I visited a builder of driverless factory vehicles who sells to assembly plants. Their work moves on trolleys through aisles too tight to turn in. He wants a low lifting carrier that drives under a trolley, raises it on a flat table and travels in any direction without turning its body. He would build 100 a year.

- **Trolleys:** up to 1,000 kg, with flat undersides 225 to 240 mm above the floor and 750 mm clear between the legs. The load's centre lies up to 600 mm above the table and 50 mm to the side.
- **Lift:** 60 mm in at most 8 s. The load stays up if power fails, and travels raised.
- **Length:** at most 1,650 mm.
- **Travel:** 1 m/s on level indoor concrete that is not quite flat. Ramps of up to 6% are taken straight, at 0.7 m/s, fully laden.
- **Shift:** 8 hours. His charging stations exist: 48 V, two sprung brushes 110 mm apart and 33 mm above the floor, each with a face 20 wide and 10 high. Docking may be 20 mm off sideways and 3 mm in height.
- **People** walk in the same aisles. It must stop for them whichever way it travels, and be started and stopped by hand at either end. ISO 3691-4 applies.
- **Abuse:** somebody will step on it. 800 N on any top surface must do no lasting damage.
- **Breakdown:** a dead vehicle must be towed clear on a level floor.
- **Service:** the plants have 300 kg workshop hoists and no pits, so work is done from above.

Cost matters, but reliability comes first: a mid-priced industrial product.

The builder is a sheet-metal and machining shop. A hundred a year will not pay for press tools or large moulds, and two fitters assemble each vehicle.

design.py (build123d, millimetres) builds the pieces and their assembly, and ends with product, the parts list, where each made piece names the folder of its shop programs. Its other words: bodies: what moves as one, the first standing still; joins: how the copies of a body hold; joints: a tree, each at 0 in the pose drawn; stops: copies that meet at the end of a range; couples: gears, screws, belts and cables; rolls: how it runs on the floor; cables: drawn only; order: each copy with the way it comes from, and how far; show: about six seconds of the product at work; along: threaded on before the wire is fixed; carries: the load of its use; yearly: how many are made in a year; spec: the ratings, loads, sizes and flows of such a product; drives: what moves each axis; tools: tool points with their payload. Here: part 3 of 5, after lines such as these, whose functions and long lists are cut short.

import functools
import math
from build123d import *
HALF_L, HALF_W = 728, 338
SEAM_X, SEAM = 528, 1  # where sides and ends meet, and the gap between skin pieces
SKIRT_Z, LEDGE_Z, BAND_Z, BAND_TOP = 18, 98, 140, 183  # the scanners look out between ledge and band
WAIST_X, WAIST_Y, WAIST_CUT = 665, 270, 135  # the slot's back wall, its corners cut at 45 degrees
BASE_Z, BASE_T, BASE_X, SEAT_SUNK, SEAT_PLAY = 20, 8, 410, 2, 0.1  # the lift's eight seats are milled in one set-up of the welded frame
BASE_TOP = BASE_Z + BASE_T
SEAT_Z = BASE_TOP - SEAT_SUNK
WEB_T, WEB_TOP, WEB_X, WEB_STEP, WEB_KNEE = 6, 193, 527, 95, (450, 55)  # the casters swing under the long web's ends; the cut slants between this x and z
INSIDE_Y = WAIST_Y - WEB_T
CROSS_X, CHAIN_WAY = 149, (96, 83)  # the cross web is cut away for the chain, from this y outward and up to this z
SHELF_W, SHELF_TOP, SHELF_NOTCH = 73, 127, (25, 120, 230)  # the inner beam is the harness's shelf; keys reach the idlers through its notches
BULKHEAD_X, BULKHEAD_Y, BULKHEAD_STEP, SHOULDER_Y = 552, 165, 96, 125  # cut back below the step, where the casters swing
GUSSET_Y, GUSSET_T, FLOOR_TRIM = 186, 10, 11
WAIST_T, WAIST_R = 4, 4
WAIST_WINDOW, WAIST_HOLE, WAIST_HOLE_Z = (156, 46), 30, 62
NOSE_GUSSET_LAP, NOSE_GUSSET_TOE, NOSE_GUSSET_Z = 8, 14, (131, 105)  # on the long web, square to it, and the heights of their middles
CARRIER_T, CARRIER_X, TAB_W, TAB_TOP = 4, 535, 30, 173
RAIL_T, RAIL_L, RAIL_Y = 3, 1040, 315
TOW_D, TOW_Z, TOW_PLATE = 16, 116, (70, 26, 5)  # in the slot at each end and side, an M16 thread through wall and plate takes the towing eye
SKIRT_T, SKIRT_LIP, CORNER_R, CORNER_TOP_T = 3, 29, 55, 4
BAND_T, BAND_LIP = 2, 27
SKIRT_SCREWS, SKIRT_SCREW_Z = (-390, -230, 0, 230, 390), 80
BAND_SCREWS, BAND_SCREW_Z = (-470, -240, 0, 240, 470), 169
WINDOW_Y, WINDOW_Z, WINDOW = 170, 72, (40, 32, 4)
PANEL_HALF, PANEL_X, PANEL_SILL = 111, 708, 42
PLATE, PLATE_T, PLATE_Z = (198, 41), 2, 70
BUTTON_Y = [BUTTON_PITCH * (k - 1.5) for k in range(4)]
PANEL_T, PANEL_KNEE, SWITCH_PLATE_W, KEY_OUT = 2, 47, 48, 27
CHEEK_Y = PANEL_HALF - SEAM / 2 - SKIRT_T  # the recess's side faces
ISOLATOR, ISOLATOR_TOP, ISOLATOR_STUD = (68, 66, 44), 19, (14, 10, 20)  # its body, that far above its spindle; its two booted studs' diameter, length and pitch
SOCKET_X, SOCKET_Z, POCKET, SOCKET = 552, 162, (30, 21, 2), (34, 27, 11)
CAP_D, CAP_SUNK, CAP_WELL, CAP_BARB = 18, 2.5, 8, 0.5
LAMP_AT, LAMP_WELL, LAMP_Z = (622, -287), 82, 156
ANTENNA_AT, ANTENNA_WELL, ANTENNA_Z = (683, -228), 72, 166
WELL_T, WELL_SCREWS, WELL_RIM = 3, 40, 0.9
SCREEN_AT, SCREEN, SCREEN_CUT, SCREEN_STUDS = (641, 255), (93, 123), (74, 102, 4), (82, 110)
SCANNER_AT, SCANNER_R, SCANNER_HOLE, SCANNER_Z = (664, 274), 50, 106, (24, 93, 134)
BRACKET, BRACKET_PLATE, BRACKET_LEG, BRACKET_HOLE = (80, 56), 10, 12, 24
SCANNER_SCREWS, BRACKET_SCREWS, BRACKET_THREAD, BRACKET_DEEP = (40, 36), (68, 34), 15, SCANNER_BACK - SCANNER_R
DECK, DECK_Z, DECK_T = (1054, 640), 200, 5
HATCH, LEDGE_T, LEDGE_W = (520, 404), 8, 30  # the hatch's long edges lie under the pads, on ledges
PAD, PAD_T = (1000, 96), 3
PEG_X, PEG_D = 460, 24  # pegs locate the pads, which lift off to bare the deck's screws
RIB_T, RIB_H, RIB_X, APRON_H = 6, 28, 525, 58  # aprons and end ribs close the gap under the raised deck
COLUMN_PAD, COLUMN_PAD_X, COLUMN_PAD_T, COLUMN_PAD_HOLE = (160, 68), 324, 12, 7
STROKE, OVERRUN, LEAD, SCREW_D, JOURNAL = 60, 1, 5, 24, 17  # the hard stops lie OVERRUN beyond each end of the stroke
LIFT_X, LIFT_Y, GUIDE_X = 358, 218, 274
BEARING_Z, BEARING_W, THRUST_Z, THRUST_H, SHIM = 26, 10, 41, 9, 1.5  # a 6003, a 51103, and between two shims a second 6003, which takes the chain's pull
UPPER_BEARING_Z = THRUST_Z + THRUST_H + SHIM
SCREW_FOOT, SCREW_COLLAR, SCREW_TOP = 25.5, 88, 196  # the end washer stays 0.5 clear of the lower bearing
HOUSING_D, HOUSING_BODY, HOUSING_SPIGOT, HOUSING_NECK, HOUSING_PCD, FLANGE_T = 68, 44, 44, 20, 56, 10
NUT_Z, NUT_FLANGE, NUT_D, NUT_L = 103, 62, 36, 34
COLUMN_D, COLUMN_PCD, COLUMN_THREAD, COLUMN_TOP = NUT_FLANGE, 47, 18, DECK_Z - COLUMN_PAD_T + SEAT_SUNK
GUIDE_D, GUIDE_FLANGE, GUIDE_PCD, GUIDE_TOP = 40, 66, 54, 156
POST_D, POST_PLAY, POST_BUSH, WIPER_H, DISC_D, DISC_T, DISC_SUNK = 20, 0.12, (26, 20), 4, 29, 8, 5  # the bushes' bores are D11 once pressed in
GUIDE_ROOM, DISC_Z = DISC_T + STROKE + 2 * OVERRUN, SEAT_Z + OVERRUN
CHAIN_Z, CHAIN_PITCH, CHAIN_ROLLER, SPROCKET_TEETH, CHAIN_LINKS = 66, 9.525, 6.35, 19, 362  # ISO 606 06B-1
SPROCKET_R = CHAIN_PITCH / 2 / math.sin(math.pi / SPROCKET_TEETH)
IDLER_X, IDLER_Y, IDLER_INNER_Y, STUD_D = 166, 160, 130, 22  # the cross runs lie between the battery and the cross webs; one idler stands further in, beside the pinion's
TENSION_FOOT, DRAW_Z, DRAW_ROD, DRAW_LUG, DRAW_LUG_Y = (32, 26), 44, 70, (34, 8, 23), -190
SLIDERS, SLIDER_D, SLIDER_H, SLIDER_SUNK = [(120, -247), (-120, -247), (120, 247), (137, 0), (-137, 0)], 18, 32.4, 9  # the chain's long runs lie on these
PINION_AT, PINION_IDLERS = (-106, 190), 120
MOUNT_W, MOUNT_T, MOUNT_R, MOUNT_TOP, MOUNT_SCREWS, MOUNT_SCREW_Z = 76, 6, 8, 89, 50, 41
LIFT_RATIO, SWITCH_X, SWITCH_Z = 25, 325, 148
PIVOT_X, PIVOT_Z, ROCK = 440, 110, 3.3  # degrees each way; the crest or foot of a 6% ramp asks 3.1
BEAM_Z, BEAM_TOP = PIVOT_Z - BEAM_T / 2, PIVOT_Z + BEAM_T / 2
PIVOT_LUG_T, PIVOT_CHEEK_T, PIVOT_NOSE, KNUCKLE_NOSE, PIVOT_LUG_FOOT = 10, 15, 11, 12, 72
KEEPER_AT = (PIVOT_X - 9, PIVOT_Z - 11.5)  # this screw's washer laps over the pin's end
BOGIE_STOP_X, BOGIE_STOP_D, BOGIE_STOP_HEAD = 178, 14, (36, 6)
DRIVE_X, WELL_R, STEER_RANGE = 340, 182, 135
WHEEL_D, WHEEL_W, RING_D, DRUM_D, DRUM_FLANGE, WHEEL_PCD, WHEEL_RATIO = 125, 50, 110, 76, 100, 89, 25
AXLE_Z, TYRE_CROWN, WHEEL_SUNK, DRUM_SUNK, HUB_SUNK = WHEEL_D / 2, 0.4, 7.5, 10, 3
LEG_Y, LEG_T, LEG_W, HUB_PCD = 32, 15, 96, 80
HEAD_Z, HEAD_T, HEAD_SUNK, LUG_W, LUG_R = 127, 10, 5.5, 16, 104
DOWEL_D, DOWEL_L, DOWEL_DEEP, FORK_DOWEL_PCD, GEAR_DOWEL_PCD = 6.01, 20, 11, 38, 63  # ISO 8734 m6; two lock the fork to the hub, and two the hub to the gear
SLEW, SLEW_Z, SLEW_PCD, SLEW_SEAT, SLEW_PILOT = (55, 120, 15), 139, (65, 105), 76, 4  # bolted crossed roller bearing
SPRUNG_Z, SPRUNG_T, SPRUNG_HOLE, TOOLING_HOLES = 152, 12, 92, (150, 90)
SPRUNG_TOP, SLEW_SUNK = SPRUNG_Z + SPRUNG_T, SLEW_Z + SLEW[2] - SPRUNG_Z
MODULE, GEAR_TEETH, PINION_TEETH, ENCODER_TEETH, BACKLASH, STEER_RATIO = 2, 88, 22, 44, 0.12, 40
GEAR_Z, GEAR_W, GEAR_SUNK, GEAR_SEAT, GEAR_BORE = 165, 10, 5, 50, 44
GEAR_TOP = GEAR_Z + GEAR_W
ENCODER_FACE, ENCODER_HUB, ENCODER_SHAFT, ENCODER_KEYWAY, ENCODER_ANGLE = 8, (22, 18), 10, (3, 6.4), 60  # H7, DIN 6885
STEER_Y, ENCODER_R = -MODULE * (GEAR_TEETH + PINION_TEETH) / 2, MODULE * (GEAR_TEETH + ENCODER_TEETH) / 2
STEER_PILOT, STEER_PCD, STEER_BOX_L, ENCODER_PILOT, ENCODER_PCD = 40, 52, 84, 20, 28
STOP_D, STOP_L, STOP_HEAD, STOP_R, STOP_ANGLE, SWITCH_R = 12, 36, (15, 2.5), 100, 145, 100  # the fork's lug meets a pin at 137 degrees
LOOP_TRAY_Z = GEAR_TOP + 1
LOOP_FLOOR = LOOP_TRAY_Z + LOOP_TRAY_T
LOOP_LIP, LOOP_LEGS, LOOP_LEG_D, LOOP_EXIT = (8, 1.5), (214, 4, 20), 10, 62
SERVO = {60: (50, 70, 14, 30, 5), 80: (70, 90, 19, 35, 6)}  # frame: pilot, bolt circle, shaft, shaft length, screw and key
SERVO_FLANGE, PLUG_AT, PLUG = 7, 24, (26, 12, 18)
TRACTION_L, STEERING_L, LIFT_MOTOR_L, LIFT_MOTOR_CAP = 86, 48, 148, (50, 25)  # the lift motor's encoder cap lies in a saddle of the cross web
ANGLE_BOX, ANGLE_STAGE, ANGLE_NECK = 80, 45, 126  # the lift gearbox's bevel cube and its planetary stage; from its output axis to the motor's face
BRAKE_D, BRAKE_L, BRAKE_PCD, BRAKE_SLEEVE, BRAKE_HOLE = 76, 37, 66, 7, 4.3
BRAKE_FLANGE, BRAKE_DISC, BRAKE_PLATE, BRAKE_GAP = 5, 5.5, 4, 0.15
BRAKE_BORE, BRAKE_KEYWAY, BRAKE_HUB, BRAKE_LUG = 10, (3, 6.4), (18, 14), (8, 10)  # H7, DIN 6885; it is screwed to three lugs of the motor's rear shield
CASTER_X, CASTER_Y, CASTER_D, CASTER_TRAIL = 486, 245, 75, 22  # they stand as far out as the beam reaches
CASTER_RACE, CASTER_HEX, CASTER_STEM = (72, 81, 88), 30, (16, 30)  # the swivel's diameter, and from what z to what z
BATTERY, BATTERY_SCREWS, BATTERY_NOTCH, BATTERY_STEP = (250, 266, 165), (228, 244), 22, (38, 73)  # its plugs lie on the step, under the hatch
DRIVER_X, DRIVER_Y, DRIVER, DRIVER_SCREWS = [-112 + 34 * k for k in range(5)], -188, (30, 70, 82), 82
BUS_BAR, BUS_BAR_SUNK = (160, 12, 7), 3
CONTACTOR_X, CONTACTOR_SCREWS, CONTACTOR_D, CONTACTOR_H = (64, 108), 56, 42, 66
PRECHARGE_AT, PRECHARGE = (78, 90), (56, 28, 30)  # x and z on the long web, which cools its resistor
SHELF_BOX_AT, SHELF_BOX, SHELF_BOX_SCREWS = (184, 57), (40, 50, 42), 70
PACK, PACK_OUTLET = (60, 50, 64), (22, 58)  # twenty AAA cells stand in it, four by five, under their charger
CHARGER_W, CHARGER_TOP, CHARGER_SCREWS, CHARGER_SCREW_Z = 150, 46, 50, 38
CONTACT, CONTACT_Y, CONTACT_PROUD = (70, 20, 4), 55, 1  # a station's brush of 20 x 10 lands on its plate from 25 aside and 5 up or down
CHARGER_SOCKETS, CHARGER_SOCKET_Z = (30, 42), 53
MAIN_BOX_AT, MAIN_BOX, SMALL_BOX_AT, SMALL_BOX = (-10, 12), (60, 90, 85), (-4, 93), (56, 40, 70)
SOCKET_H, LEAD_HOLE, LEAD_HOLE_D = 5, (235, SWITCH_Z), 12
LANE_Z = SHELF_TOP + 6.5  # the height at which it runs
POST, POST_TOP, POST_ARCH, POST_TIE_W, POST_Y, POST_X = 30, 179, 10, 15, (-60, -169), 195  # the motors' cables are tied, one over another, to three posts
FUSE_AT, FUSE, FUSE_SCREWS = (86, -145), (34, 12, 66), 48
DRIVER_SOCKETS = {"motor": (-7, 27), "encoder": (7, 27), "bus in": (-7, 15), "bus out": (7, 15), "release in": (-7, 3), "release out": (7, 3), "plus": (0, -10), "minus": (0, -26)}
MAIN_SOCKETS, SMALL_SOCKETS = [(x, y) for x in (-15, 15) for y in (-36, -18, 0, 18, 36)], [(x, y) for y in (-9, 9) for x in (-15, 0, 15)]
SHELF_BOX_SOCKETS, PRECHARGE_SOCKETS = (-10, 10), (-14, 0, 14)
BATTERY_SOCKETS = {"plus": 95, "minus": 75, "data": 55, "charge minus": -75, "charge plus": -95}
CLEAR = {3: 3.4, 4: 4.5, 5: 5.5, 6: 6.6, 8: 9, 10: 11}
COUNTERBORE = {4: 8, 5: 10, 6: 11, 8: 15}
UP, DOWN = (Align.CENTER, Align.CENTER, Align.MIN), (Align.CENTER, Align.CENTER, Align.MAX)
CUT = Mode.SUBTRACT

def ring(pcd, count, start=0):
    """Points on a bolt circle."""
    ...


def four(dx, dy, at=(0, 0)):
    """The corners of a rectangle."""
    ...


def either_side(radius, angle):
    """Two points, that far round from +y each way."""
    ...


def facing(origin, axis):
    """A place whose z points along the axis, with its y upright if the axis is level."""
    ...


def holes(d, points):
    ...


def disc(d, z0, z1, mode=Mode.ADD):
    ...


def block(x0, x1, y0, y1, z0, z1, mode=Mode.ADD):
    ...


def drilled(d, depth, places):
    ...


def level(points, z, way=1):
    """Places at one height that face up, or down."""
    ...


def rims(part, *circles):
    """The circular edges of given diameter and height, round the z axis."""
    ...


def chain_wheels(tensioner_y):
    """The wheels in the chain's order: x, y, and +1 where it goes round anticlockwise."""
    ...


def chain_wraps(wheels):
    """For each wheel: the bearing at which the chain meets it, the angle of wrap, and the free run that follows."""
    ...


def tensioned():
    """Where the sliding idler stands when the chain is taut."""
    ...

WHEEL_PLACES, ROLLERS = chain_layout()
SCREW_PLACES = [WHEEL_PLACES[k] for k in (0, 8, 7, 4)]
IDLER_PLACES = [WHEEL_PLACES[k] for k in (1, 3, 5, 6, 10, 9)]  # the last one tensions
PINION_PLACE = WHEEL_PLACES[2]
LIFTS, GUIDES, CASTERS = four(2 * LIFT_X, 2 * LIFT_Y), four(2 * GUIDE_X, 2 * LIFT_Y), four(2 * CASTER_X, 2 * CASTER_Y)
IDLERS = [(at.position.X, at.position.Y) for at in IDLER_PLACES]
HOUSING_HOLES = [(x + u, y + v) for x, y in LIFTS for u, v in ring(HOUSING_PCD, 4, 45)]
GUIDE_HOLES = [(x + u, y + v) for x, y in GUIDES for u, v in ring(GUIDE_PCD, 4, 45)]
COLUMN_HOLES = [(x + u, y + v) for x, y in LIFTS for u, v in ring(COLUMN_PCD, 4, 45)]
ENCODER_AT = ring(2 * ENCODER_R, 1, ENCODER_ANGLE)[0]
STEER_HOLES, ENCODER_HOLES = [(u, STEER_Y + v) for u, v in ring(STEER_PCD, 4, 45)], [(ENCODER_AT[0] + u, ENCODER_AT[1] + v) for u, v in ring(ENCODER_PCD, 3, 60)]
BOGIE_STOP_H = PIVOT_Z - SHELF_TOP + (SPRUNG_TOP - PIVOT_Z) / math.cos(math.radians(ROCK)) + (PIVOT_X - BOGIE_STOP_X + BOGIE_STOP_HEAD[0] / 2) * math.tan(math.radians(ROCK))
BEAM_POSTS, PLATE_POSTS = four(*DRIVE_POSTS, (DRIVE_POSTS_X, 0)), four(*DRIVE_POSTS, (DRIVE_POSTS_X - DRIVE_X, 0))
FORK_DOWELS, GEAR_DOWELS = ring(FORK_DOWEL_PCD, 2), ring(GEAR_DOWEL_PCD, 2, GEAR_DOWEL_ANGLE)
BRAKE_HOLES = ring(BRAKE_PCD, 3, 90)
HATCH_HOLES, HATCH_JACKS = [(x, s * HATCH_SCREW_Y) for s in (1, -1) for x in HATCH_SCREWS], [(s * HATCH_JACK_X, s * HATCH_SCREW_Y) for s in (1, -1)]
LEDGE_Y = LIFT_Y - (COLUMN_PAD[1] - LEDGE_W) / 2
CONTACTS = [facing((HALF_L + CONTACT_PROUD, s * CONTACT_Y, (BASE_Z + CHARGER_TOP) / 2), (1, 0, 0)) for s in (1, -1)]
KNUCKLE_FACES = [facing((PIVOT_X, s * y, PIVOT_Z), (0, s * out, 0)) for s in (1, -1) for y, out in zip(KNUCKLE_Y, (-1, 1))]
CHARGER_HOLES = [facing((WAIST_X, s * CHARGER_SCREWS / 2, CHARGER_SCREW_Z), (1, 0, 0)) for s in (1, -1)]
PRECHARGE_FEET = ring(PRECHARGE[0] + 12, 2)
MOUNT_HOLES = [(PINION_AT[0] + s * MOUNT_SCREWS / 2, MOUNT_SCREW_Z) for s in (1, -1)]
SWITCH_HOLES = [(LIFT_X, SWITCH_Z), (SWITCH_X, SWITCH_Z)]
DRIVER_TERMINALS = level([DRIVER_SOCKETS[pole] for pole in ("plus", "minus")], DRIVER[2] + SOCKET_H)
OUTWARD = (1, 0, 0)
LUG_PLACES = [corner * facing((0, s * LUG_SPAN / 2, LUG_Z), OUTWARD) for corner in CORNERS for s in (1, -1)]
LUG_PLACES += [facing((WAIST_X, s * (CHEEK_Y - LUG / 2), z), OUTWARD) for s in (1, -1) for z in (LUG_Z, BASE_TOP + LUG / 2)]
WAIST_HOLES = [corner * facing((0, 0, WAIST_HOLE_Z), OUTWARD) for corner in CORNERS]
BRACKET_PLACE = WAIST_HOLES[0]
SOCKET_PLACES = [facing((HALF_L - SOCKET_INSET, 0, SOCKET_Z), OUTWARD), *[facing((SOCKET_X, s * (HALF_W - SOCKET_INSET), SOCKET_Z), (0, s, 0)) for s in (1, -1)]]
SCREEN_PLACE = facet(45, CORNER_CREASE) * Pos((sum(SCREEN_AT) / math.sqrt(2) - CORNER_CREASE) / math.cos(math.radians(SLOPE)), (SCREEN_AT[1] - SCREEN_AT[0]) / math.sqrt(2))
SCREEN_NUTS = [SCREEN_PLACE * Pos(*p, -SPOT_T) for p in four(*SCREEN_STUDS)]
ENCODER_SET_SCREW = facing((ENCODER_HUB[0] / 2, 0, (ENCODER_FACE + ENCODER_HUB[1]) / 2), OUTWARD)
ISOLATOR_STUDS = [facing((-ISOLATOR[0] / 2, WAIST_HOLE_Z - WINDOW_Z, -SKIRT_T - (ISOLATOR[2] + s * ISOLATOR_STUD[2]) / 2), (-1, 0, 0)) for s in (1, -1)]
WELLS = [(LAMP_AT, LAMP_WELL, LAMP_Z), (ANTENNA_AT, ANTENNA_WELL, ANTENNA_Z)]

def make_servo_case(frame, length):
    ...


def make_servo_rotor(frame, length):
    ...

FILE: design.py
def make_traction_motor_case():
    """Its rear shield has three tapped lugs for the brake."""
    motor, (wide, thick) = make_servo_case(60, TRACTION_L), BRAKE_LUG
    with BuildPart() as case:
        add(motor)
        with BuildSketch(Plane.XY.offset(-TRACTION_L)):
            with PolarLocations(BRAKE_PCD / 2 - wide / 2, 3, 90):
                SlotCenterToCenter(wide, wide)
        extrude(amount=thick)
        disc(BRAKE_BORE + 0.1, -TRACTION_L, 20 - TRACTION_L, CUT)
        drilled(4, thick, level(BRAKE_HOLES, -TRACTION_L, -1))
    return case.part


def make_traction_motor_rotor():
    motor, (wide, reach), end = make_servo_rotor(60, TRACTION_L), BRAKE_KEYWAY, -TRACTION_L - BRAKE_FLANGE - BRAKE_HUB[1]
    with BuildPart() as rotor:
        add(motor)
        disc(BRAKE_BORE, end, 20 - TRACTION_L)
        block(-wide / 2, wide / 2, 0, reach - 0.2, end + 1, end + BRAKE_HUB[1] - 1)  # the brake's key
    return rotor.part


def make_lift_motor_case():
    d, long = LIFT_MOTOR_CAP
    motor = make_servo_case(80, LIFT_MOTOR_L - long)
    with BuildPart() as case:
        add(motor)
        disc(d, -LIFT_MOTOR_L, long - LIFT_MOTOR_L)
    return case.part


def make_brake_body():
    """The steel flange on z = 0, and on three sleeves the coil with its springs."""
    coil = BRAKE_FLANGE + BRAKE_DISC + BRAKE_PLATE + BRAKE_GAP
    with BuildPart() as body:
        disc(BRAKE_D, 0, BRAKE_FLANGE)
        with Locations(*BRAKE_HOLES):
            disc(BRAKE_SLEEVE, 0, coil)
        disc(BRAKE_D, coil, BRAKE_L)
        chamfer(rims(body, (BRAKE_D, BRAKE_L)), 0.8)
        disc(BRAKE_HUB[0] + 1, 0, BRAKE_L, CUT)
        drilled(BRAKE_HOLE, BRAKE_L, level(BRAKE_HOLES, BRAKE_L))
    return body.part


def make_brake_plate():
    with BuildPart() as plate:
        with BuildSketch(Plane.XY.offset(BRAKE_FLANGE + BRAKE_DISC)):
            Circle(BRAKE_D / 2 - 0.5)
            holes(BRAKE_HUB[0] + 1, [(0, 0)])
            holes(BRAKE_SLEEVE + 0.4, BRAKE_HOLES)
        extrude(amount=BRAKE_PLATE)
    return plate.part


def make_brake_rotor():
    (wide, reach), top = BRAKE_KEYWAY, BRAKE_FLANGE + BRAKE_HUB[1]
    with BuildPart() as rotor:
        disc(BRAKE_PCD - BRAKE_SLEEVE - 2, BRAKE_FLANGE, BRAKE_FLANGE + BRAKE_DISC)
        disc(BRAKE_HUB[0], BRAKE_FLANGE, top)
        disc(BRAKE_BORE, BRAKE_FLANGE, top, CUT)
        block(-wide / 2, wide / 2, 0, reach, BRAKE_FLANGE, top, CUT)
    return rotor.part


def make_gearbox_input(frame, start, sun):
    """The keyed hub and sun gear, from the motor's face."""
    _, _, shaft, out, d = SERVO[frame]
    with BuildPart() as hub:
        disc(shaft + 10, start, out + 3)
        disc(10, out + 3, sun)
        disc(shaft, start, out + 0.5, CUT)
        block(0, shaft / 2 + 2.3, -d / 2, d / 2, start, out + 0.5, CUT)
    return hub.part


def make_hub_gearbox_case():
    """Origin on the wheel's middle; z points away from the motor."""
    with BuildPart() as case:
        disc(49.98, -LEG_Y - 3, -LEG_Y)
        disc(92, -LEG_Y, 8 - LEG_Y)
        disc(60, 8 - LEG_Y, 15)
        disc(24.2, -LEG_Y - 3, 33.2 - LEG_Y - LEG_T, CUT)
        disc(10.1, -LEG_Y, 15, CUT)
        drilled(6, 8, level(ring(HUB_PCD, 4), -LEG_Y, -1))
    return case.part


def make_hub_gearbox_drum():
    seat = DRUM_SUNK - WHEEL_W / 2
    with BuildPart() as drum:
        disc(DRUM_FLANGE - 1, seat - 8, seat)
        disc(DRUM_D - 0.03, seat, WHEEL_W / 2)
        chamfer(rims(drum, (DRUM_D - 0.03, WHEEL_W / 2)), 1)
        disc(60.1, seat - 8, 15.1, CUT)
        drilled(5, 8, level(ring(WHEEL_PCD, 6), seat))
    return drum.part


def make_steering_gearbox_case():
    with BuildPart() as case:
        disc(STEER_PILOT - 0.02, 0, 3)
        disc(60, 14 - STEER_BOX_L, 0)
        with BuildSketch(Plane.XY.offset(-STEER_BOX_L)):
            RectangleRounded(60, 60, 4)
        extrude(amount=14)
        disc(17.1, -5, 3, CUT)
        disc(30.2, -20.1, -4.9, CUT)
        disc(10.1, -STEER_BOX_L, -20, CUT)
        disc(24.2, -STEER_BOX_L, 33.2 - STEER_BOX_L, CUT)
        disc(50, -STEER_BOX_L, 3.5 - STEER_BOX_L, CUT)
        drilled(5, 12, level(ring(STEER_PCD, 4, 45), 0) + level(ring(70, 4, 45), -STEER_BOX_L, -1))
    return case.part


def make_steering_gearbox_output():
    seat = GEAR_Z - SPRUNG_Z
    end = seat + GEAR_W - 0.5
    with BuildPart() as shaft:
        disc(30, -20, -5)
        disc(17, -5, seat)
        disc(13.99, seat, end)
        block(0, 9, -2.49, 2.49, seat + 0.5, end)  # its key
        drilled(6, 14, [(0, 0, end)])
    return shaft.part


def make_lift_gearbox_case():
    """Origin on the output face, which looks down. The bevel stage's cube, and toward +x the planetary stage and the motor's adapter."""
    face = facing((ANGLE_NECK, 0, ANGLE_BOX / 2), OUTWARD)
    with BuildPart() as case:
        Box(ANGLE_BOX, ANGLE_BOX, ANGLE_BOX, align=UP)
        chamfer(case.edges().filter_by(Axis.X).group_by(Axis.Z)[-1], 2)
        with BuildSketch(Plane(face)):
            RectangleRounded(ANGLE_BOX, ANGLE_BOX, 4)
        extrude(amount=ANGLE_BOX / 2 + ANGLE_STAGE - ANGLE_NECK)
        with Locations(face):
            Cylinder(ANGLE_BOX / 2 - 1, ANGLE_NECK, align=DOWN)
        disc(50, -3, 0)
        disc(36, -3, 0, CUT)
        disc(24.1, 0, 10, CUT)
        disc(36.2, 9.9, 60.1, CUT)
        for d, deep in ((70, 3.5), (29.2, 38.2), (10.1, ANGLE_NECK - 15)):
            drilled(d, deep, [face])
        drilled(6, 16, [face * Pos(p) for p in ring(90, 4, 45)] + level(ring(70, 4, 45), 0, -1))
    return case.part


def keyed_journal(foot, collar):
    """A 17 mm journal with the keyway for a sprocket, and a tapped end."""
    disc(JOURNAL, foot, collar)
    with BuildSketch(Plane.YZ.offset(JOURNAL / 2 - 3), mode=Mode.PRIVATE) as keyway:
        with Locations((0, collar - 12.5)):
            SlotOverall(20, 5, rotation=90)
    extrude(keyway.sketch, amount=5, mode=CUT)
    drilled(8, 18, level([(0, 0)], foot, -1))


def make_lift_gearbox_output():
    with BuildPart() as shaft:
        disc(36, 10, 60)
        disc(24, SCREW_COLLAR - MOUNT_TOP, 10)
        keyed_journal(SCREW_COLLAR - MOUNT_TOP - 24.5, SCREW_COLLAR - MOUNT_TOP)
    return shaft.part


def make_lead_screw():
    """The thread is drawn at its outer diameter."""
    with BuildPart() as lead:
        disc(SCREW_D, SCREW_COLLAR, SCREW_TOP)
        chamfer(rims(lead, (SCREW_D, SCREW_TOP)), 2)
        keyed_journal(SCREW_FOOT, SCREW_COLLAR)
        chamfer(rims(lead, (JOURNAL, SCREW_FOOT)), 0.5)
    return lead.part


def make_lead_nut():
    with BuildPart() as nut:
        disc(NUT_FLANGE, -FLANGE_T, 0)
        disc(NUT_D - 0.04, 0, NUT_L)
        chamfer(rims(nut, (NUT_D - 0.04, NUT_L)), 1)
        disc(SCREW_D, -FLANGE_T, NUT_L, CUT)
        drilled(CLEAR[6], FLANGE_T, level(ring(COLUMN_PCD, 4, 45), 0))
    return nut.part


@functools.cache
def sprocket_outline():
    """ISO 606 teeth with a gap on +x."""
    seat, tip = 0.52 * CHAIN_ROLLER, SPROCKET_R + 1.9
    with BuildSketch(mode=Mode.PRIVATE) as gap:
        with Locations((SPROCKET_R, 0)):
            Circle(seat)
            Polygon((-0.5 * seat, -0.866 * seat), (3, -5.2), (3, 5.2), (-0.5 * seat, 0.866 * seat), align=None)
    with BuildSketch(mode=Mode.PRIVATE) as teeth:
        Circle(tip)
        with PolarLocations(0, SPROCKET_TEETH):
            add(gap.sketch, mode=CUT)
    return teeth.sketch


def make_sprocket():
    teeth, top = sprocket_outline(), SCREW_COLLAR - CHAIN_Z
    with BuildPart() as sprocket:
        extrude(teeth, amount=2.65, both=True)
        disc(34, -3, top)
        disc(JOURNAL, -3, top, CUT)
        block(0, JOURNAL / 2 + 2.3, -2.5, 2.5, -3, top, CUT)
    return sprocket.part


def make_idler_wheel():
    teeth = sprocket_outline()
    with BuildPart() as idler:
        extrude(teeth, amount=2.65, both=True)
        disc(38, -4.5, 4.5)
        disc(22.9, -5, 5, CUT)
    return idler.part


def make_chain():
    """Rollers between two rows of straight side plates; the single plates are drawn as one band."""
    wheels = chain_wheels(tensioned())
    with BuildSketch(mode=Mode.PRIVATE) as band:
        for side, mode in ((4.1, Mode.ADD), (-4.1, CUT)):
            arcs = [[Vector(x, y) + Vector(math.cos(meet + s * wrap * f), math.sin(meet + s * wrap * f)) * (SPROCKET_R + s * side) for f in (0, 0.5, 1)]
                    for (x, y, s), (meet, wrap, _) in zip(wheels, chain_wraps(wheels))]
            with BuildLine():
                for arc, following in zip(arcs, arcs[1:] + arcs[:1]):
                    ThreePointArc(*arc)
                    Line(arc[2], following[0])
            make_face(mode=mode)
    with BuildPart() as chain:
        for z in (2.86, -5.36):
            extrude(band.sketch.moved(Pos(0, 0, z)), amount=2.5, dir=(0, 0, 1))
        with Locations(*ROLLERS):
            Cylinder(CHAIN_ROLLER / 2, 5.72)
    return chain.part


# ---------------------------------------------------------------- Casters

def make_caster_stem():
    """The swivel's upper race, with a hexagon and a threaded stem."""
    (race, foot, top), (d, long) = CASTER_RACE, CASTER_STEM
    with BuildPart() as stem:
        disc(race, foot, top)
        with BuildSketch(Plane.XY.offset(top)):
            RegularPolygon(CASTER_HEX / 2, 6, major_radius=False)
        extrude(amount=BEAM_Z - top)
        disc(d, BEAM_Z, BEAM_Z + long)
        chamfer(rims(stem, (d, BEAM_Z + long), (race, top)), 1)
        disc(24.1, foot, foot + 2, CUT)
        disc(50.2, foot + 1.9, top - 2, CUT)
    return stem.part


def make_caster_fork():
    race, foot, top = CASTER_RACE
    with BuildPart() as fork:
        disc(50, foot + 2, top - 2.1)
        disc(24, foot, foot + 2)
        disc(race - 2, CASTER_D + 2, foot)
        with BuildSketch(Plane.XZ):
            Polygon((-32, CASTER_D + 4), (-CASTER_TRAIL - 16, CASTER_D / 2), (16 - CASTER_TRAIL, CASTER_D / 2 - 4), (30, CASTER_D + 4), align=None)
            with Locations((-CASTER_TRAIL, CASTER_D / 2)):
                Circle(17)
        extrude(amount=6, both=True)
        with Locations(facing((-CASTER_TRAIL, 0, CASTER_D / 2), (0, 1, 0))):
            Cylinder(7.5, 56)
            with Locations((0, 0, 29), (0, 0, -29)):
                Cylinder(11, 3)
    return fork.part


def make_caster_wheel():
    with BuildPart() as wheel:
        disc(CASTER_D, 6.2, 31)
        chamfer(wheel.edges().filter_by(GeomType.CIRCLE), 2)
        disc(15.1, 6.2, 31, CUT)
        disc(50, 27.4, 31, CUT)
    return wheel.part

# ---------------------------------------------------------------- Sensors, controls and electrical units

def make_scanner_housing():
    """Origin on the floor under its axis; x points outward along the diagonal."""
    foot, top, _ = SCANNER_Z
    with BuildPart() as housing:
        disc(2 * SCANNER_R, foot, top)
        block(-SCANNER_R, 0, -SCANNER_R, SCANNER_R, foot, top)
        back = facing((-SCANNER_R, 0, WAIST_HOLE_Z), (-1, 0, 0))
        with Locations(back):
            Cylinder(10, 16, align=UP)  # system plug
        drilled(5, 9, [back * Pos(p) for p in four(*SCANNER_SCREWS)])
    return housing.part


def make_scanner_hood():
    _, foot, top = SCANNER_Z
    with BuildPart() as hood:
        with BuildSketch(Plane.XZ):
            Polygon((0, foot), (SCANNER_R, foot), (SCANNER_R, foot + 4), (33, foot + 6), (32, foot + 9), (41, top - 13), (48, top - 11), (49, top - 3), (46, top), (0, top), align=None)
        revolve(axis=Axis.Z)
        drilled(5, 3, level(ring(88, 4, 45), foot + 6))
    return hood.part


def make_screen_case():
    with BuildPart() as case:
        with BuildSketch():
            RectangleRounded(*SCREEN, 2)
        extrude(amount=1.5)
        with BuildSketch():
            RectangleRounded(SCREEN_CUT[0] - 2, SCREEN_CUT[1] - 2, 4)
        extrude(amount=-18)
        with Locations(*four(*SCREEN_STUDS)):
            Cylinder(1.5, 8, align=DOWN)
        block(-32, 32, -47, 47, -2, 1.5, CUT)
    return case.part


def make_screen_glass():
    with BuildPart() as glass:
        block(-32, 32, -47, 47, -2, -0.5)
    return glass.part


def make_signal_lamp():
    with BuildPart() as lamp:
        disc(LAMP_WELL - 3, 0, 12)
        fillet(rims(lamp, (LAMP_WELL - 3, 12)), 2)
        with BuildSketch(Plane.XZ):
            with BuildLine():
                Polyline((0, 44), (0, 12), (27, 12), (27, 17))
                RadiusArc((27, 17), (0, 44), -27)
            make_face()
        revolve(axis=Axis.Z)
        drilled(4, 8, level(ring(WELL_SCREWS, 2), 0, -1))
    return lamp.part


def make_antenna():
    with BuildPart() as antenna:
        disc(ANTENNA_WELL - 5, 0, 11)
        disc(ANTENNA_WELL - 11, 11, 18)
        fillet(rims(antenna, (ANTENNA_WELL - 11, 18)), 5)
        drilled(4, 8, level(ring(WELL_SCREWS, 2), 0, -1))
    return antenna.part


def control_body(bezel, high, well, deep):
    """A 22 mm control: its bezel stands on z = 0, and its cap or stem sits in the well."""
    with BuildPart() as body:
        disc(bezel, 0, high)
        chamfer(rims(body, (bezel, high)), 0.6)
        disc(22, -14, 0)
        disc(20, -deep, -14)
        disc(well, -4, high, CUT)
    return body.part


def make_button_body():
    return control_body(25, 1.6, 19, 30)


def make_button_cap():
    with BuildPart() as cap:
        disc(18.9, -4, 1.8)
    return cap.part


def make_stop_body():
    return control_body(26, 2, 16, 42)


def make_stop_head():
    with BuildPart() as head:
        disc(15.9, -4, 10)
        disc(30, 10, 22)
        fillet(rims(head, (30, 22)), 2.5)
    return head.part


def make_selector_body():
    return control_body(28, 8, 17, 42)


def make_selector_key():
    with BuildPart() as key:
        disc(16.9, -4, 7)
        block(-1.5, 1.5, -4, 4, 7, 17)
        with BuildSketch(Plane.YZ):
            with Locations((0, KEY_OUT - 6)):
                RectangleRounded(16, 12, 3)
        extrude(amount=2, both=True)
    return key.part


def make_release_socket():
    """The held switch for towing plugs in here. It is drawn with its captive cap closed."""
    body = control_body(28, 8, 17, 42)
    with BuildPart() as socket:
        add(body)
        disc(20, -4, 8)
        disc(24, 8, 18)
        chamfer(rims(socket, (24, 18)), 1)
    return socket.part


def make_rotary_switch_body():
    """The battery isolator. It goes in from behind; z = 0 is the panel's front."""
    wide, high, deep = ISOLATOR
    with BuildPart() as body:
        block(-wide / 2, wide / 2, ISOLATOR_TOP - high, ISOLATOR_TOP, -SKIRT_T - deep, -SKIRT_T)
        chamfer(body.edges().filter_by(Axis.Y).sort_by_distance((wide, 0, -2 * deep))[0], 8)
        with Locations(*ISOLATOR_STUDS):
            Cylinder(ISOLATOR_STUD[0] / 2, ISOLATOR_STUD[1], align=UP)
        disc(22, -SKIRT_T, 5)
        disc(8.1, -5, 5, CUT)
    return body.part


def make_rotary_switch_knob():
    with BuildPart() as knob:
        with BuildSketch(Plane.XY.offset(6)) as star:
            Circle(15)
            holes(12, ring(33, 5, 54))
            fillet(star.vertices(), 1.5)
        extrude(amount=7)
        disc(11, 13, 14.5)
        disc(8, -5, 6)
    return knob.part


def make_proximity_switch(length):
    with BuildPart() as switch:
        disc(8, 0, length)
    return switch.part


def make_encoder_body():
    with BuildPart() as body:
        disc(36, -28, 0)
        disc(ENCODER_PILOT - 0.03, 0, 10)
        disc(ENCODER_SHAFT + 0.05, -10, 10, CUT)
        disc(16.2, -14.1, -9.9, CUT)
        drilled(3, 6, level(ring(ENCODER_PCD, 3, 60), 0))
    return body.part


def make_encoder_shaft():
    wide, reach = ENCODER_KEYWAY
    with BuildPart() as shaft:
        disc(16, -14, -10)
        disc(ENCODER_SHAFT - 0.02, -10, 32)
        block(0, reach - 0.2, 0.01 - wide / 2, wide / 2 - 0.01, 17, 31)  # its key
    return shaft.part


def footed_box(size, feet, d, sockets):
    """A cased unit with keyed sockets, on a 3 mm foot plate with screw holes."""
    with BuildPart() as unit:
        Box(*size, align=UP)
        chamfer(unit.edges().filter_by(Axis.Z), 2)
        wide, long = [max(2 * max(abs(p[k]) for p in feet) + 2.2 * d, size[k] - 4) for k in (0, 1)]
        Box(wide, long, 3, align=UP)
        drilled(CLEAR[d], 3, level(feet, 3))
        with Locations(*sockets):
            Box(11, 10, SOCKET_H, align=UP)
    return unit.part


def make_battery():
    (long, wide, high), (step, drop) = BATTERY, BATTERY_STEP
    with BuildPart() as pack:
        Box(*BATTERY, align=UP)
        with Locations(*level(four(long, wide), 3)):
            Box(2 * BATTERY_NOTCH, 2 * BATTERY_NOTCH, high, align=UP, mode=CUT)
        drilled(CLEAR[6], 3, level(four(*BATTERY_SCREWS), 3))
        block(-long / 2, long / 2, -wide / 2, step - wide / 2, high - drop, high, CUT)
        with Locations(*[facing((x, step - wide / 2, LANE_Z - BASE_TOP), (0, -1, 0)) for x in BATTERY_SOCKETS.values()]):
            Box(11, 10, SOCKET_H, align=UP)
        for s in (1, -1):  # sunk grips
            block(s * 70, s * 115, -45, 45, high - 30, high, CUT)
            block(s * 100, s * 115, -45, 45, high - 8, high)
    return pack.part


def make_fuse_holder():
    """The fuse lies under a clip-on lid at its top."""
    with BuildPart() as holder:
        Box(*FUSE, align=UP)
        chamfer(holder.edges().group_by(Axis.Z)[-1], 1)
        Box(FUSE_SCREWS + 12, FUSE[1], 3, align=UP)
        drilled(CLEAR[5], 3, level(ring(FUSE_SCREWS, 2), 3))
    return holder.part


def make_servo_driver():
    case = footed_box(DRIVER, ring(DRIVER_SCREWS, 2, 90), 5, level(DRIVER_SOCKETS.values(), DRIVER[2]))
    with BuildPart() as driver:
        add(case)
        drilled(4, 8, DRIVER_TERMINALS)
    return driver.part


def make_bus_bar():
    with BuildPart() as bar:
        Box(*BUS_BAR, align=UP)
        with Locations(*level([(x - DRIVER_X[2], 0) for x in DRIVER_X], BUS_BAR[2])):
            CounterBoreHole(CLEAR[4] / 2, COUNTERBORE[4] / 2, BUS_BAR_SUNK)
    return bar.part


def make_precharge_module():
    return footed_box(PRECHARGE, PRECHARGE_FEET, 4, level([(x, 0) for x in PRECHARGE_SOCKETS], PRECHARGE[2]))


def shelf_unit(size, socket):
    """Two sockets face the harness, and it has a third."""
    ends = [facing((x, size[1] / 2, LANE_Z - SHELF_TOP), (0, 1, 0)) for x in SHELF_BOX_SOCKETS]
    return footed_box(size, ring(SHELF_BOX_SCREWS, 2, 90), 4, [*ends, socket])


def make_charge_relay():
    return shelf_unit(SHELF_BOX, Pos(0, 0, SHELF_BOX[2]))


def make_release_pack():
    return shelf_unit(PACK, facing((PACK_OUTLET[0], -PACK[1] / 2, PACK_OUTLET[1]), (0, -1, 0)))


def make_main_box():
    return footed_box(MAIN_BOX, ring(MAIN_BOX[1] + 12, 2, 90), 4, level(MAIN_SOCKETS, MAIN_BOX[2]))


def make_small_box():
    return footed_box(SMALL_BOX, ring(SMALL_BOX[0] + 12, 2), 4, level(SMALL_SOCKETS, SMALL_BOX[2]))


def make_contactor():
    with BuildPart() as contactor:
        with BuildSketch():
            SlotCenterToCenter(CONTACTOR_SCREWS, 16, rotation=90)
        extrude(amount=3)
        disc(CONTACTOR_D, 0, CONTACTOR_H - 10)
        with Locations(*ring(20, 2, 90)):
            disc(8, CONTACTOR_H - 10, CONTACTOR_H)
        drilled(CLEAR[5], 3, level(ring(CONTACTOR_SCREWS, 2, 90), 3))
    return contactor.part


def make_charger_block():
    """It hangs on the rear waist wall as the sill of the button recess; its terminals look through the wall's window."""
    (first, last), contact = CHARGER_SOCKETS, make_charger_contact()
    with BuildPart() as charger:
        block(WAIST_X, PANEL_X, -CHARGER_W / 2, CHARGER_W / 2, BASE_Z, CHARGER_TOP)
        block(PANEL_X - PANEL_T, HALF_L, SEAM - CHEEK_Y, CHEEK_Y - SEAM, BASE_Z, CHARGER_TOP)
        block(WAIST_X, WAIST_X + 20, first - 8, last + 8, CHARGER_TOP, CHARGER_SOCKET_Z + 6)
        block(WAIST_X - WAIST_T, WAIST_X, first - 6, last + 6, CHARGER_SOCKET_Z - 5, CHARGER_SOCKET_Z + 5)
        drilled(5, 12, [at * Rot(180, 0, 0) for at in CHARGER_HOLES])
        with Locations(*CONTACTS):
            add(contact, mode=CUT)
    return charger.part


def make_charger_contact():
    """Its foot is moulded into the block."""
    long, high, thick = CONTACT
    with BuildPart() as contact:
        Box(long, high, thick, align=DOWN)
        chamfer(contact.edges().group_by(Axis.Z)[-1], CONTACT_PROUD)
        block(-long / 2 - thick, long / 2 + thick, -high / 2, high / 2, -thick - 2, -thick)
    return contact.part


# ---------------------------------------------------------------- Where every copy stands

ENDS = [Location(), Rot(0, 0, 180)]  # front (+x) and rear; also the +y and the -y side
DRIVES = [end * Pos(DRIVE_X, 0) for end in ENDS]
OVER = Rot(180, 0, 0)
AXLE = facing((0, 0, AXLE_Z), (0, -1, 0))
TRACTION_MOTOR = AXLE * Pos(0, 0, -LEG_Y - LEG_T)
BRAKE = TRACTION_MOTOR * Pos(0, 0, -TRACTION_L) * Rot(0, 180, 0)
STEERING_MOTOR = Pos(0, STEER_Y, SPRUNG_Z - STEER_BOX_L) * Rot(0, 0, 180)
LIFT_MOTOR = facing((PINION_AT[0] + ANGLE_NECK, PINION_AT[1], MOUNT_TOP + ANGLE_BOX / 2), (-1, 0, 0)) * Rot(0, 0, -90)
ENCODER = Pos(ENCODER_AT) * Rot(0, 0, ENCODER_ANGLE * (1 + GEAR_TEETH / ENCODER_TEETH) + 180 / ENCODER_TEETH)
SCANNER = Pos(SCANNER_AT) * Rot(0, 0, 45)
CONTROLS = [facing((PANEL_X + PLATE_T, y, PLATE_Z), OUTWARD) for y in BUTTON_Y]
ROTARY = facing((PANEL_X + 2, -WINDOW_Y, WINDOW_Z), OUTWARD)
KEYED = [*SCREW_PLACES, PINION_PLACE]
INWARD = (0, -1, 0)
KEEPERS = [facing((KEEPER_AT[0], s * GUSSET_Y, KEEPER_AT[1]), (0, -s, 0)) for s in (1, -1)]
PRECHARGE_PLACE = facing((PRECHARGE_AT[0], -INSIDE_Y, PRECHARGE_AT[1]), (0, 1, 0))
RELAY_PLACE, PACK_PLACE = [ENDS[1] * Pos(SHELF_BOX_AT[0], s * SHELF_BOX_AT[1], SHELF_TOP) * Rot(0, 0, 90 - 90 * s) for s in (1, -1)]
HARNESS_POSTS = [Pos(s * (CROSS_X + WEB_T / 2), POST_Y[0], SHELF_TOP) * Rot(0, 0, 90 * s) for s in (1, -1)] + [Pos(POST_X, POST_Y[1], SHELF_TOP)]


def both_ends(*places):
    return [end * at for end in ENDS for at in places]


def both_drives(*places):
    return [drive * at for drive in DRIVES for at in places]


def stacked(points, *heights):
    return [Pos(x, y, z) for x, y in points for z in heights]


def motor_screws(motor, frame):
    return [motor * Pos(*p, -SERVO_FLANGE) * OVER for p in ring(SERVO[frame][1], 4, 45)]


PLACES = {
    "Base plate": [Pos(0, 0, BASE_Z)],
    "Long web": both_ends(Pos(0, WAIST_Y)),
    "Cross web": both_ends(Pos(CROSS_X, 0)),
    "Inner beam": both_ends(Pos(0, 0, SHELF_TOP - WEB_T)),
    "Harness post": HARNESS_POSTS,
    "Gusset": both_ends(*[Pos(BASE_X - GUSSET_T / 2, s * (INSIDE_Y + GUSSET_Y) / 2, SHELF_TOP) for s in (1, -1)]),
    "Pivot lug": both_ends(*[Pos(0, s * (GUSSET_Y + PIVOT_LUG_T / 2)) for s in (1, -1)]),
    "Left pivot cheek": both_ends(Pos(0, INSIDE_Y - PIVOT_CHEEK_T)),
    "Right pivot cheek": both_ends(Pos(0, PIVOT_CHEEK_T - INSIDE_Y)),
    "Tensioner lug": [Pos(IDLER_X, DRAW_LUG_Y, BASE_TOP)],
    "Bulkhead": both_ends(Pos(BULKHEAD_X, 0)),
    "End floor": both_ends(Pos(0, 0, BASE_Z)),
    "Waist wall": ENDS,
    "Cover carrier": ENDS,
    "Nose gusset": both_ends(*[Pos(0, 0, z) * turn * Pos(WEB_X - NOSE_GUSSET_LAP, INSIDE_Y) for z in NOSE_GUSSET_Z for turn in (Location(), OVER)]),
    "Top rail": both_ends(Pos(0, RAIL_Y, WEB_TOP)),
    "Towing plate": both_ends(facing((WAIST_X - WAIST_T, 0, TOW_Z), (-1, 0, 0)), facing((0, INSIDE_Y, TOW_Z), INWARD)),
    "Waist grommet": both_ends(*WAIST_HOLES),
    "Web grommet": both_ends(facing((LEAD_HOLE[0], WAIST_Y, LEAD_HOLE[1]), (0, 1, 0))),

    "Side skirt": ENDS,
    "Side band": ENDS,
    "Skirt nut": both_ends(*[facing((x, WAIST_Y + SKIRT_T, SKIRT_SCREW_Z), (0, 1, 0)) for x in SKIRT_SCREWS]),
    "Band nut": both_ends(*[facing((x, WAIST_Y + BAND_T, BAND_SCREW_Z), (0, 1, 0)) for x in BAND_SCREWS]),
    "Skirt screw": both_ends(*[facing((x, INSIDE_Y, SKIRT_SCREW_Z), INWARD) for x in SKIRT_SCREWS]),
    "Band screw": both_ends(*[facing((x, INSIDE_Y, BAND_SCREW_Z), INWARD) for x in BAND_SCREWS]),
    "Scanner corner wall": ENDS,
    "Switch corner wall": ENDS,
    "Scanner corner top": both_ends(Pos(0, 0, LEDGE_Z - CORNER_TOP_T)),
    "Switch corner top": both_ends(Pos(0, 0, LEDGE_Z - CORNER_TOP_T)),
    "Skirt lug": both_ends(*LUG_PLACES),
    "Lug screw": both_ends(*[at * Pos(0, 0, -WAIST_T) * OVER for at in LUG_PLACES]),
    "Scanner bracket": both_ends(BRACKET_PLACE),
    "Bracket screw": both_ends(*[BRACKET_PLACE * Pos(*p, -WAIST_T) * OVER for p in four(*BRACKET_SCREWS)]),
    "Scanner screw": both_ends(*[BRACKET_PLACE * Pos(*p, BRACKET_DEEP - BRACKET_PLATE) * OVER for p in four(*SCANNER_SCREWS)]),
    "Scanner housing": both_ends(SCANNER),
    "Scanner hood": both_ends(SCANNER),
    "Button panel": ENDS[:1],
    "Rear button panel": ENDS[1:],
    "Panel cheek": both_ends(*[Pos(0, s * (CHEEK_Y + SKIRT_T / 2)) for s in (1, -1)]),
    "Button plate": both_ends(facing((PANEL_X, 0, PLATE_Z), OUTWARD)),
    "Start button body": both_ends(CONTROLS[0]),
    "Start button cap": both_ends(CONTROLS[0]),
    "Reset button body": both_ends(CONTROLS[1]),
    "Reset button cap": both_ends(CONTROLS[1]),
    "Mode selector body": both_ends(CONTROLS[2]),
    "Mode selector key": both_ends(CONTROLS[2]),
    "Emergency stop body": both_ends(CONTROLS[3]),
    "Emergency stop head": both_ends(CONTROLS[3]),
    "Control nut": both_ends(*[at * Pos(0, 0, -PLATE_T - PANEL_T) * OVER for at in CONTROLS]),
    "Switch plate": both_ends(ROTARY),
    "Rotary switch body": [ENDS[0] * ROTARY],
    "Rotary switch knob": [ENDS[0] * ROTARY],
    "Rotary switch nut": [ENDS[0] * ROTARY],
    "Release socket body": [ENDS[1] * ROTARY],
    "Release socket nut": [ENDS[1] * ROTARY * Pos(0, 0, -SKIRT_T) * OVER],

    "Front cover": ENDS[:1],
    "Rear cover": ENDS[1:],
    "Cover support": ENDS,
    "Cover socket": both_ends(*SOCKET_PLACES),
    "Cover nut": both_ends(*[at * Pos(0, 0, -CARRIER_T) * OVER for at in SOCKET_PLACES]),
    "Cover sleeve": both_ends(*SOCKET_PLACES),
    "Cover washer": both_ends(*[at * Pos(0, 0, SOCKET[2] - CAP_WELL) for at in SOCKET_PLACES]),
    "Cover screw": both_ends(*[at * Pos(0, 0, SOCKET[2] - CAP_WELL + 1) for at in SOCKET_PLACES]),
    "Screw cap": both_ends(*[at * Pos(0, 0, SOCKET[2] - CAP_WELL) for at in SOCKET_PLACES]),
    "Screen case": both_ends(SCREEN_PLACE),
    "Screen glass": both_ends(SCREEN_PLACE),
    "Screen nut": both_ends(*[at * OVER for at in SCREEN_NUTS]),
    "Well insert": ENDS[:1],
    "Signal lamp": [Pos(*LAMP_AT, LAMP_Z)],
    "Antenna": [Pos(*ANTENNA_AT, ANTENNA_Z)],
    "Well screw": [Pos(at[0] + u, at[1] + v, floor - WELL_T) * OVER for at, _, floor in WELLS for u, v in ring(WELL_SCREWS, 2)],

    "Deck plate": [Pos(0, 0, DECK_Z)],
    "Deck rib": both_ends(Pos(0, LIFT_Y - (COLUMN_PAD[1] + RIB_T) / 2, DECK_Z)),
    "Deck apron": both_ends(Pos(0, LIFT_Y + (COLUMN_PAD[1] + RIB_T) / 2, DECK_Z)),
    "Deck end rib": both_ends(Pos(RIB_X, 0, DECK_Z)),
    "Column pad": both_ends(*[Pos(COLUMN_PAD_X, s * LIFT_Y, DECK_Z - COLUMN_PAD_T) for s in (1, -1)]),
    "Hatch ledge": both_ends(Pos(0, LEDGE_Y, DECK_Z - LEDGE_T)),
    "Hatch": [Pos(0, 0, DECK_Z)],
    "Hatch screw": level(HATCH_HOLES, DECK_Z + DECK_T),
    "Deck pad": both_ends(Pos(0, LIFT_Y, DECK_Z + DECK_T)),
    "Pad peg": both_ends(*[Pos(s * PEG_X, LIFT_Y, DECK_Z + DECK_T - PAD_T) for s in (1, -1)]),
    "Deck screw": level(COLUMN_HOLES, DECK_Z),
    "Post screw": level(GUIDES, DECK_Z),

    "Screw housing": level(LIFTS, SEAT_Z),
    "Screw housing screw": level(HOUSING_HOLES, SEAT_Z + FLANGE_T),
    "Radial bearing outer ring": stacked(LIFTS, BEARING_Z, UPPER_BEARING_Z),
    "Radial bearing inner ring": stacked(LIFTS, BEARING_Z, UPPER_BEARING_Z),
    "Bearing shim": stacked(LIFTS, UPPER_BEARING_Z - SHIM, UPPER_BEARING_Z + BEARING_W),
    "Bearing circlip": level(LIFTS, BEARING_Z),
    "Thrust bearing housing washer": level(LIFTS, THRUST_Z),
    "Thrust bearing balls": level(LIFTS, THRUST_Z),
    "Thrust bearing shaft washer": level(LIFTS, THRUST_Z),
    "Lead screw": SCREW_PLACES,
    "Lead nut": level(LIFTS, NUT_Z),
    "Lead nut screw": level(COLUMN_HOLES, NUT_Z - FLANGE_T, -1),
    "Lift column": level(LIFTS, NUT_Z),
    "Sprocket": [at * Pos(0, 0, CHAIN_Z) for at in KEYED],
    "Sprocket key": [at * facing((JOURNAL / 2 - 3, 0, SCREW_COLLAR - 12.5), OUTWARD) for at in KEYED],
    "End washer": level(LIFTS, SCREW_FOOT - 2) + level([PINION_AT], CHAIN_Z - 5),
    "End screw": level(LIFTS, SCREW_FOOT - 2, -1) + level([PINION_AT], CHAIN_Z - 5, -1),
    "Guide housing": level(GUIDES, SEAT_Z),
    "Guide housing screw": level(GUIDE_HOLES, SEAT_Z + FLANGE_T),
    "Guide bush": stacked(GUIDES, SEAT_Z + GUIDE_ROOM, GUIDE_TOP - WIPER_H - POST_BUSH[1]),
    "Post wiper": level(GUIDES, GUIDE_TOP - WIPER_H),
    "Guide post": level(GUIDES, DISC_Z + DISC_T),
    "Stop disc": level(GUIDES, DISC_Z),
    "Stop disc screw": level(GUIDES, DISC_Z + DISC_SUNK, -1),
    "Idler stud": level(IDLERS[:-1], BASE_TOP),
    "Tensioner stud": level(IDLERS[-1:], BASE_TOP),
    "Idler inner ring": level(IDLERS, CHAIN_Z - 5),
    "Idler sprocket": [at * Pos(0, 0, CHAIN_Z) for at in IDLER_PLACES],
    "Idler washer": level(IDLERS, CHAIN_Z + 5),
    "Idler lock washer": level(IDLERS, CHAIN_Z + 9),
    "Idler screw": level(IDLERS[:-1], CHAIN_Z + 11.5),
    "Tensioner screw": level(IDLERS[-1:], CHAIN_Z + 11.5),
    "Tensioner nut": level(IDLERS[-1:], BASE_Z),
    "Draw rod": [facing((IDLER_X, IDLERS[-1][1] - 6 - DRAW_ROD, DRAW_Z), INWARD)],
    "Draw nut": [facing((IDLER_X, DRAW_LUG_Y, DRAW_Z), (0, 1, 0)), facing((IDLER_X, DRAW_LUG_Y - DRAW_LUG[1], DRAW_Z), INWARD)],
    "Lift chain": [Pos(0, 0, CHAIN_Z)],
    "Chain slider": level(SLIDERS, BASE_TOP),
    "Slider screw": level(SLIDERS, BASE_TOP + SLIDER_H - SLIDER_SUNK),
    "Motor bracket": [Pos(PINION_AT)],
    "Motor bracket screw": [facing((x, INSIDE_Y - MOUNT_T, z), INWARD) for x, z in MOUNT_HOLES],
    "Lift gearbox case": [Pos(*PINION_AT, MOUNT_TOP)],
    "Lift gearbox output": [PINION_PLACE * Pos(0, 0, MOUNT_TOP)],
    "Lift gearbox input": [LIFT_MOTOR],
    "Lift gearbox screw": [Pos(PINION_AT) * at for at in level(ring(70, 4, 45), MOUNT_TOP - MOUNT_T, -1)],
    "Lift motor case": [LIFT_MOTOR],
    "Lift motor rotor": [LIFT_MOTOR],
    "Lift motor screw": motor_screws(LIFT_MOTOR, 80),
    "Lift switch": [facing((LIFT_X, LIFT_Y + NUT_FLANGE / 2 + 1, SWITCH_Z), (0, 1, 0)), facing((SWITCH_X, LIFT_Y + COLUMN_PAD[1] / 2 + RIB_T + 1, SWITCH_Z), (0, 1, 0))],
    "Lift switch nut": [facing((x, WAIST_Y, z), (0, 1, 0)) for x, z in SWITCH_HOLES],

    "Caster beam": ENDS,
    "Pivot bush": both_ends(*KNUCKLE_FACES),
    "Pivot pin": both_ends(*[facing((PIVOT_X, s * GUSSET_Y, PIVOT_Z), (0, -s, 0)) for s in (1, -1)]),
    "Pivot shim": both_ends(*[facing((PIVOT_X, s * (GUSSET_Y + PIVOT_LUG_T), PIVOT_Z), (0, s, 0)) for s in (1, -1)]),
    "Keeper washer": both_ends(*KEEPERS),
    "Keeper screw": both_ends(*[at * Pos(0, 0, 2) for at in KEEPERS]),
    "Drive post": both_ends(*level(BEAM_POSTS, BEAM_TOP)),
    "Drive post screw": both_ends(*level(BEAM_POSTS, SPRUNG_TOP)),
    "Bogie stop": both_ends(Pos(BOGIE_STOP_X, 0, SHELF_TOP)),
    "Bogie stop screw": both_ends(Pos(BOGIE_STOP_X, 0, SHELF_TOP + BOGIE_STOP_H + BOGIE_STOP_HEAD[1])),

    "Sprung plate": both_drives(Pos(0, 0, SPRUNG_Z)),
    "Slewing bearing outer ring": both_drives(Pos(0, 0, SLEW_Z)),
    "Slewing bearing inner ring": both_drives(Pos(0, 0, SLEW_Z)),
    "Outer ring screw": both_drives(*level(ring(SLEW_PCD[1], 8), SLEW_Z + 5.4, -1)),
    "Fork head": both_drives(Pos(0, 0, HEAD_Z)),
    "Fork head screw": both_drives(*level(ring(SLEW_PCD[0], 4, 45), HEAD_Z + HEAD_SUNK, -1)),
    "Fork leg": both_drives(TRACTION_MOTOR),
    "Hub gearbox case": both_drives(AXLE),
    "Hub gearbox drum": both_drives(AXLE),
    "Hub gearbox input": both_drives(TRACTION_MOTOR),
    "Hub gearbox screw": both_drives(*[TRACTION_MOTOR * Pos(*p, HUB_SUNK) * OVER for p in ring(HUB_PCD, 4)]),
    "Traction motor case": both_drives(TRACTION_MOTOR),
    "Traction motor rotor": both_drives(TRACTION_MOTOR),
    "Traction motor screw": both_drives(*motor_screws(TRACTION_MOTOR, 60)),
    "Wheel brake body": both_drives(BRAKE),
    "Wheel brake plate": both_drives(BRAKE),
    "Wheel brake rotor": both_drives(BRAKE),
    "Wheel brake screw": both_drives(*[BRAKE * at for at in level(BRAKE_HOLES, BRAKE_L)]),
    "Wheel ring": both_drives(AXLE * Pos(0, 0, -WHEEL_W / 2)),
    "Tyre": both_drives(AXLE * Pos(0, 0, -WHEEL_W / 2)),
    "Wheel screw": both_drives(*[AXLE * Pos(*p, WHEEL_W / 2 - WHEEL_SUNK) for p in ring(WHEEL_PCD, 6)]),
    "Gear hub": both_drives(Pos(0, 0, GEAR_Z)),
    "Fork dowel": both_drives(*level(FORK_DOWELS, SLEW_Z + SLEW_PILOT - DOWEL_L / 2)),
    "Gear dowel": both_drives(*level(GEAR_DOWELS, GEAR_Z - DOWEL_L / 2 - 0.5)),
    "Steering gear": both_drives(Pos(0, 0, GEAR_Z)),

    "Steering gear screw": both_drives(*level(ring(SLEW_PCD[0], 4), GEAR_TOP - GEAR_SUNK)),
    "Steering gearbox case": both_drives(Pos(0, STEER_Y, SPRUNG_Z)),
    "Steering gearbox output": both_drives(Pos(0, STEER_Y, SPRUNG_Z)),
    "Steering gearbox input": both_drives(STEERING_MOTOR),
    "Steering gearbox screw": both_drives(*level(STEER_HOLES, SPRUNG_TOP - HEAD_SUNK)),
    "Steering motor case": both_drives(STEERING_MOTOR),
    "Steering motor rotor": both_drives(STEERING_MOTOR),
    "Steering motor screw": both_drives(*motor_screws(STEERING_MOTOR, 60)),
    "Steering pinion": both_drives(Pos(0, STEER_Y, GEAR_Z)),
    "Pinion washer": both_drives(Pos(0, STEER_Y, GEAR_TOP)),
    "Pinion screw": both_drives(Pos(0, STEER_Y, GEAR_TOP + 1.6)),
    "Encoder body": both_drives(Pos(*ENCODER_AT, SPRUNG_Z)),
    "Encoder shaft": both_drives(ENCODER * Pos(0, 0, SPRUNG_Z)),
    "Encoder screw": both_drives(*level(ENCODER_HOLES, SPRUNG_TOP)),
    "Encoder gear": both_drives(ENCODER * Pos(0, 0, GEAR_TOP - ENCODER_FACE)),
    "Encoder set screw": both_drives(ENCODER * Pos(0, 0, GEAR_TOP - ENCODER_FACE) * ENCODER_SET_SCREW * Pos(0, 0, 0.2)),
    "Steering stop pin": both_drives(*level(either_side(STOP_R, STOP_ANGLE), SPRUNG_TOP)),
    "Steering switch": both_drives(*level(either_side(SWITCH_R, STEER_RANGE), HEAD_Z + HEAD_T + 1)),
    "Steering switch nut": both_drives(*level(either_side(SWITCH_R, STEER_RANGE), SPRUNG_Z, -1)),
    "Loop tray": both_drives(Pos(0, 0, LOOP_TRAY_Z)),
    "Loop tray screw": both_drives(*level(ring(*LOOP_LEGS), LOOP_FLOOR)),
    "Loop drum": both_drives(Pos(0, 0, GEAR_TOP)),
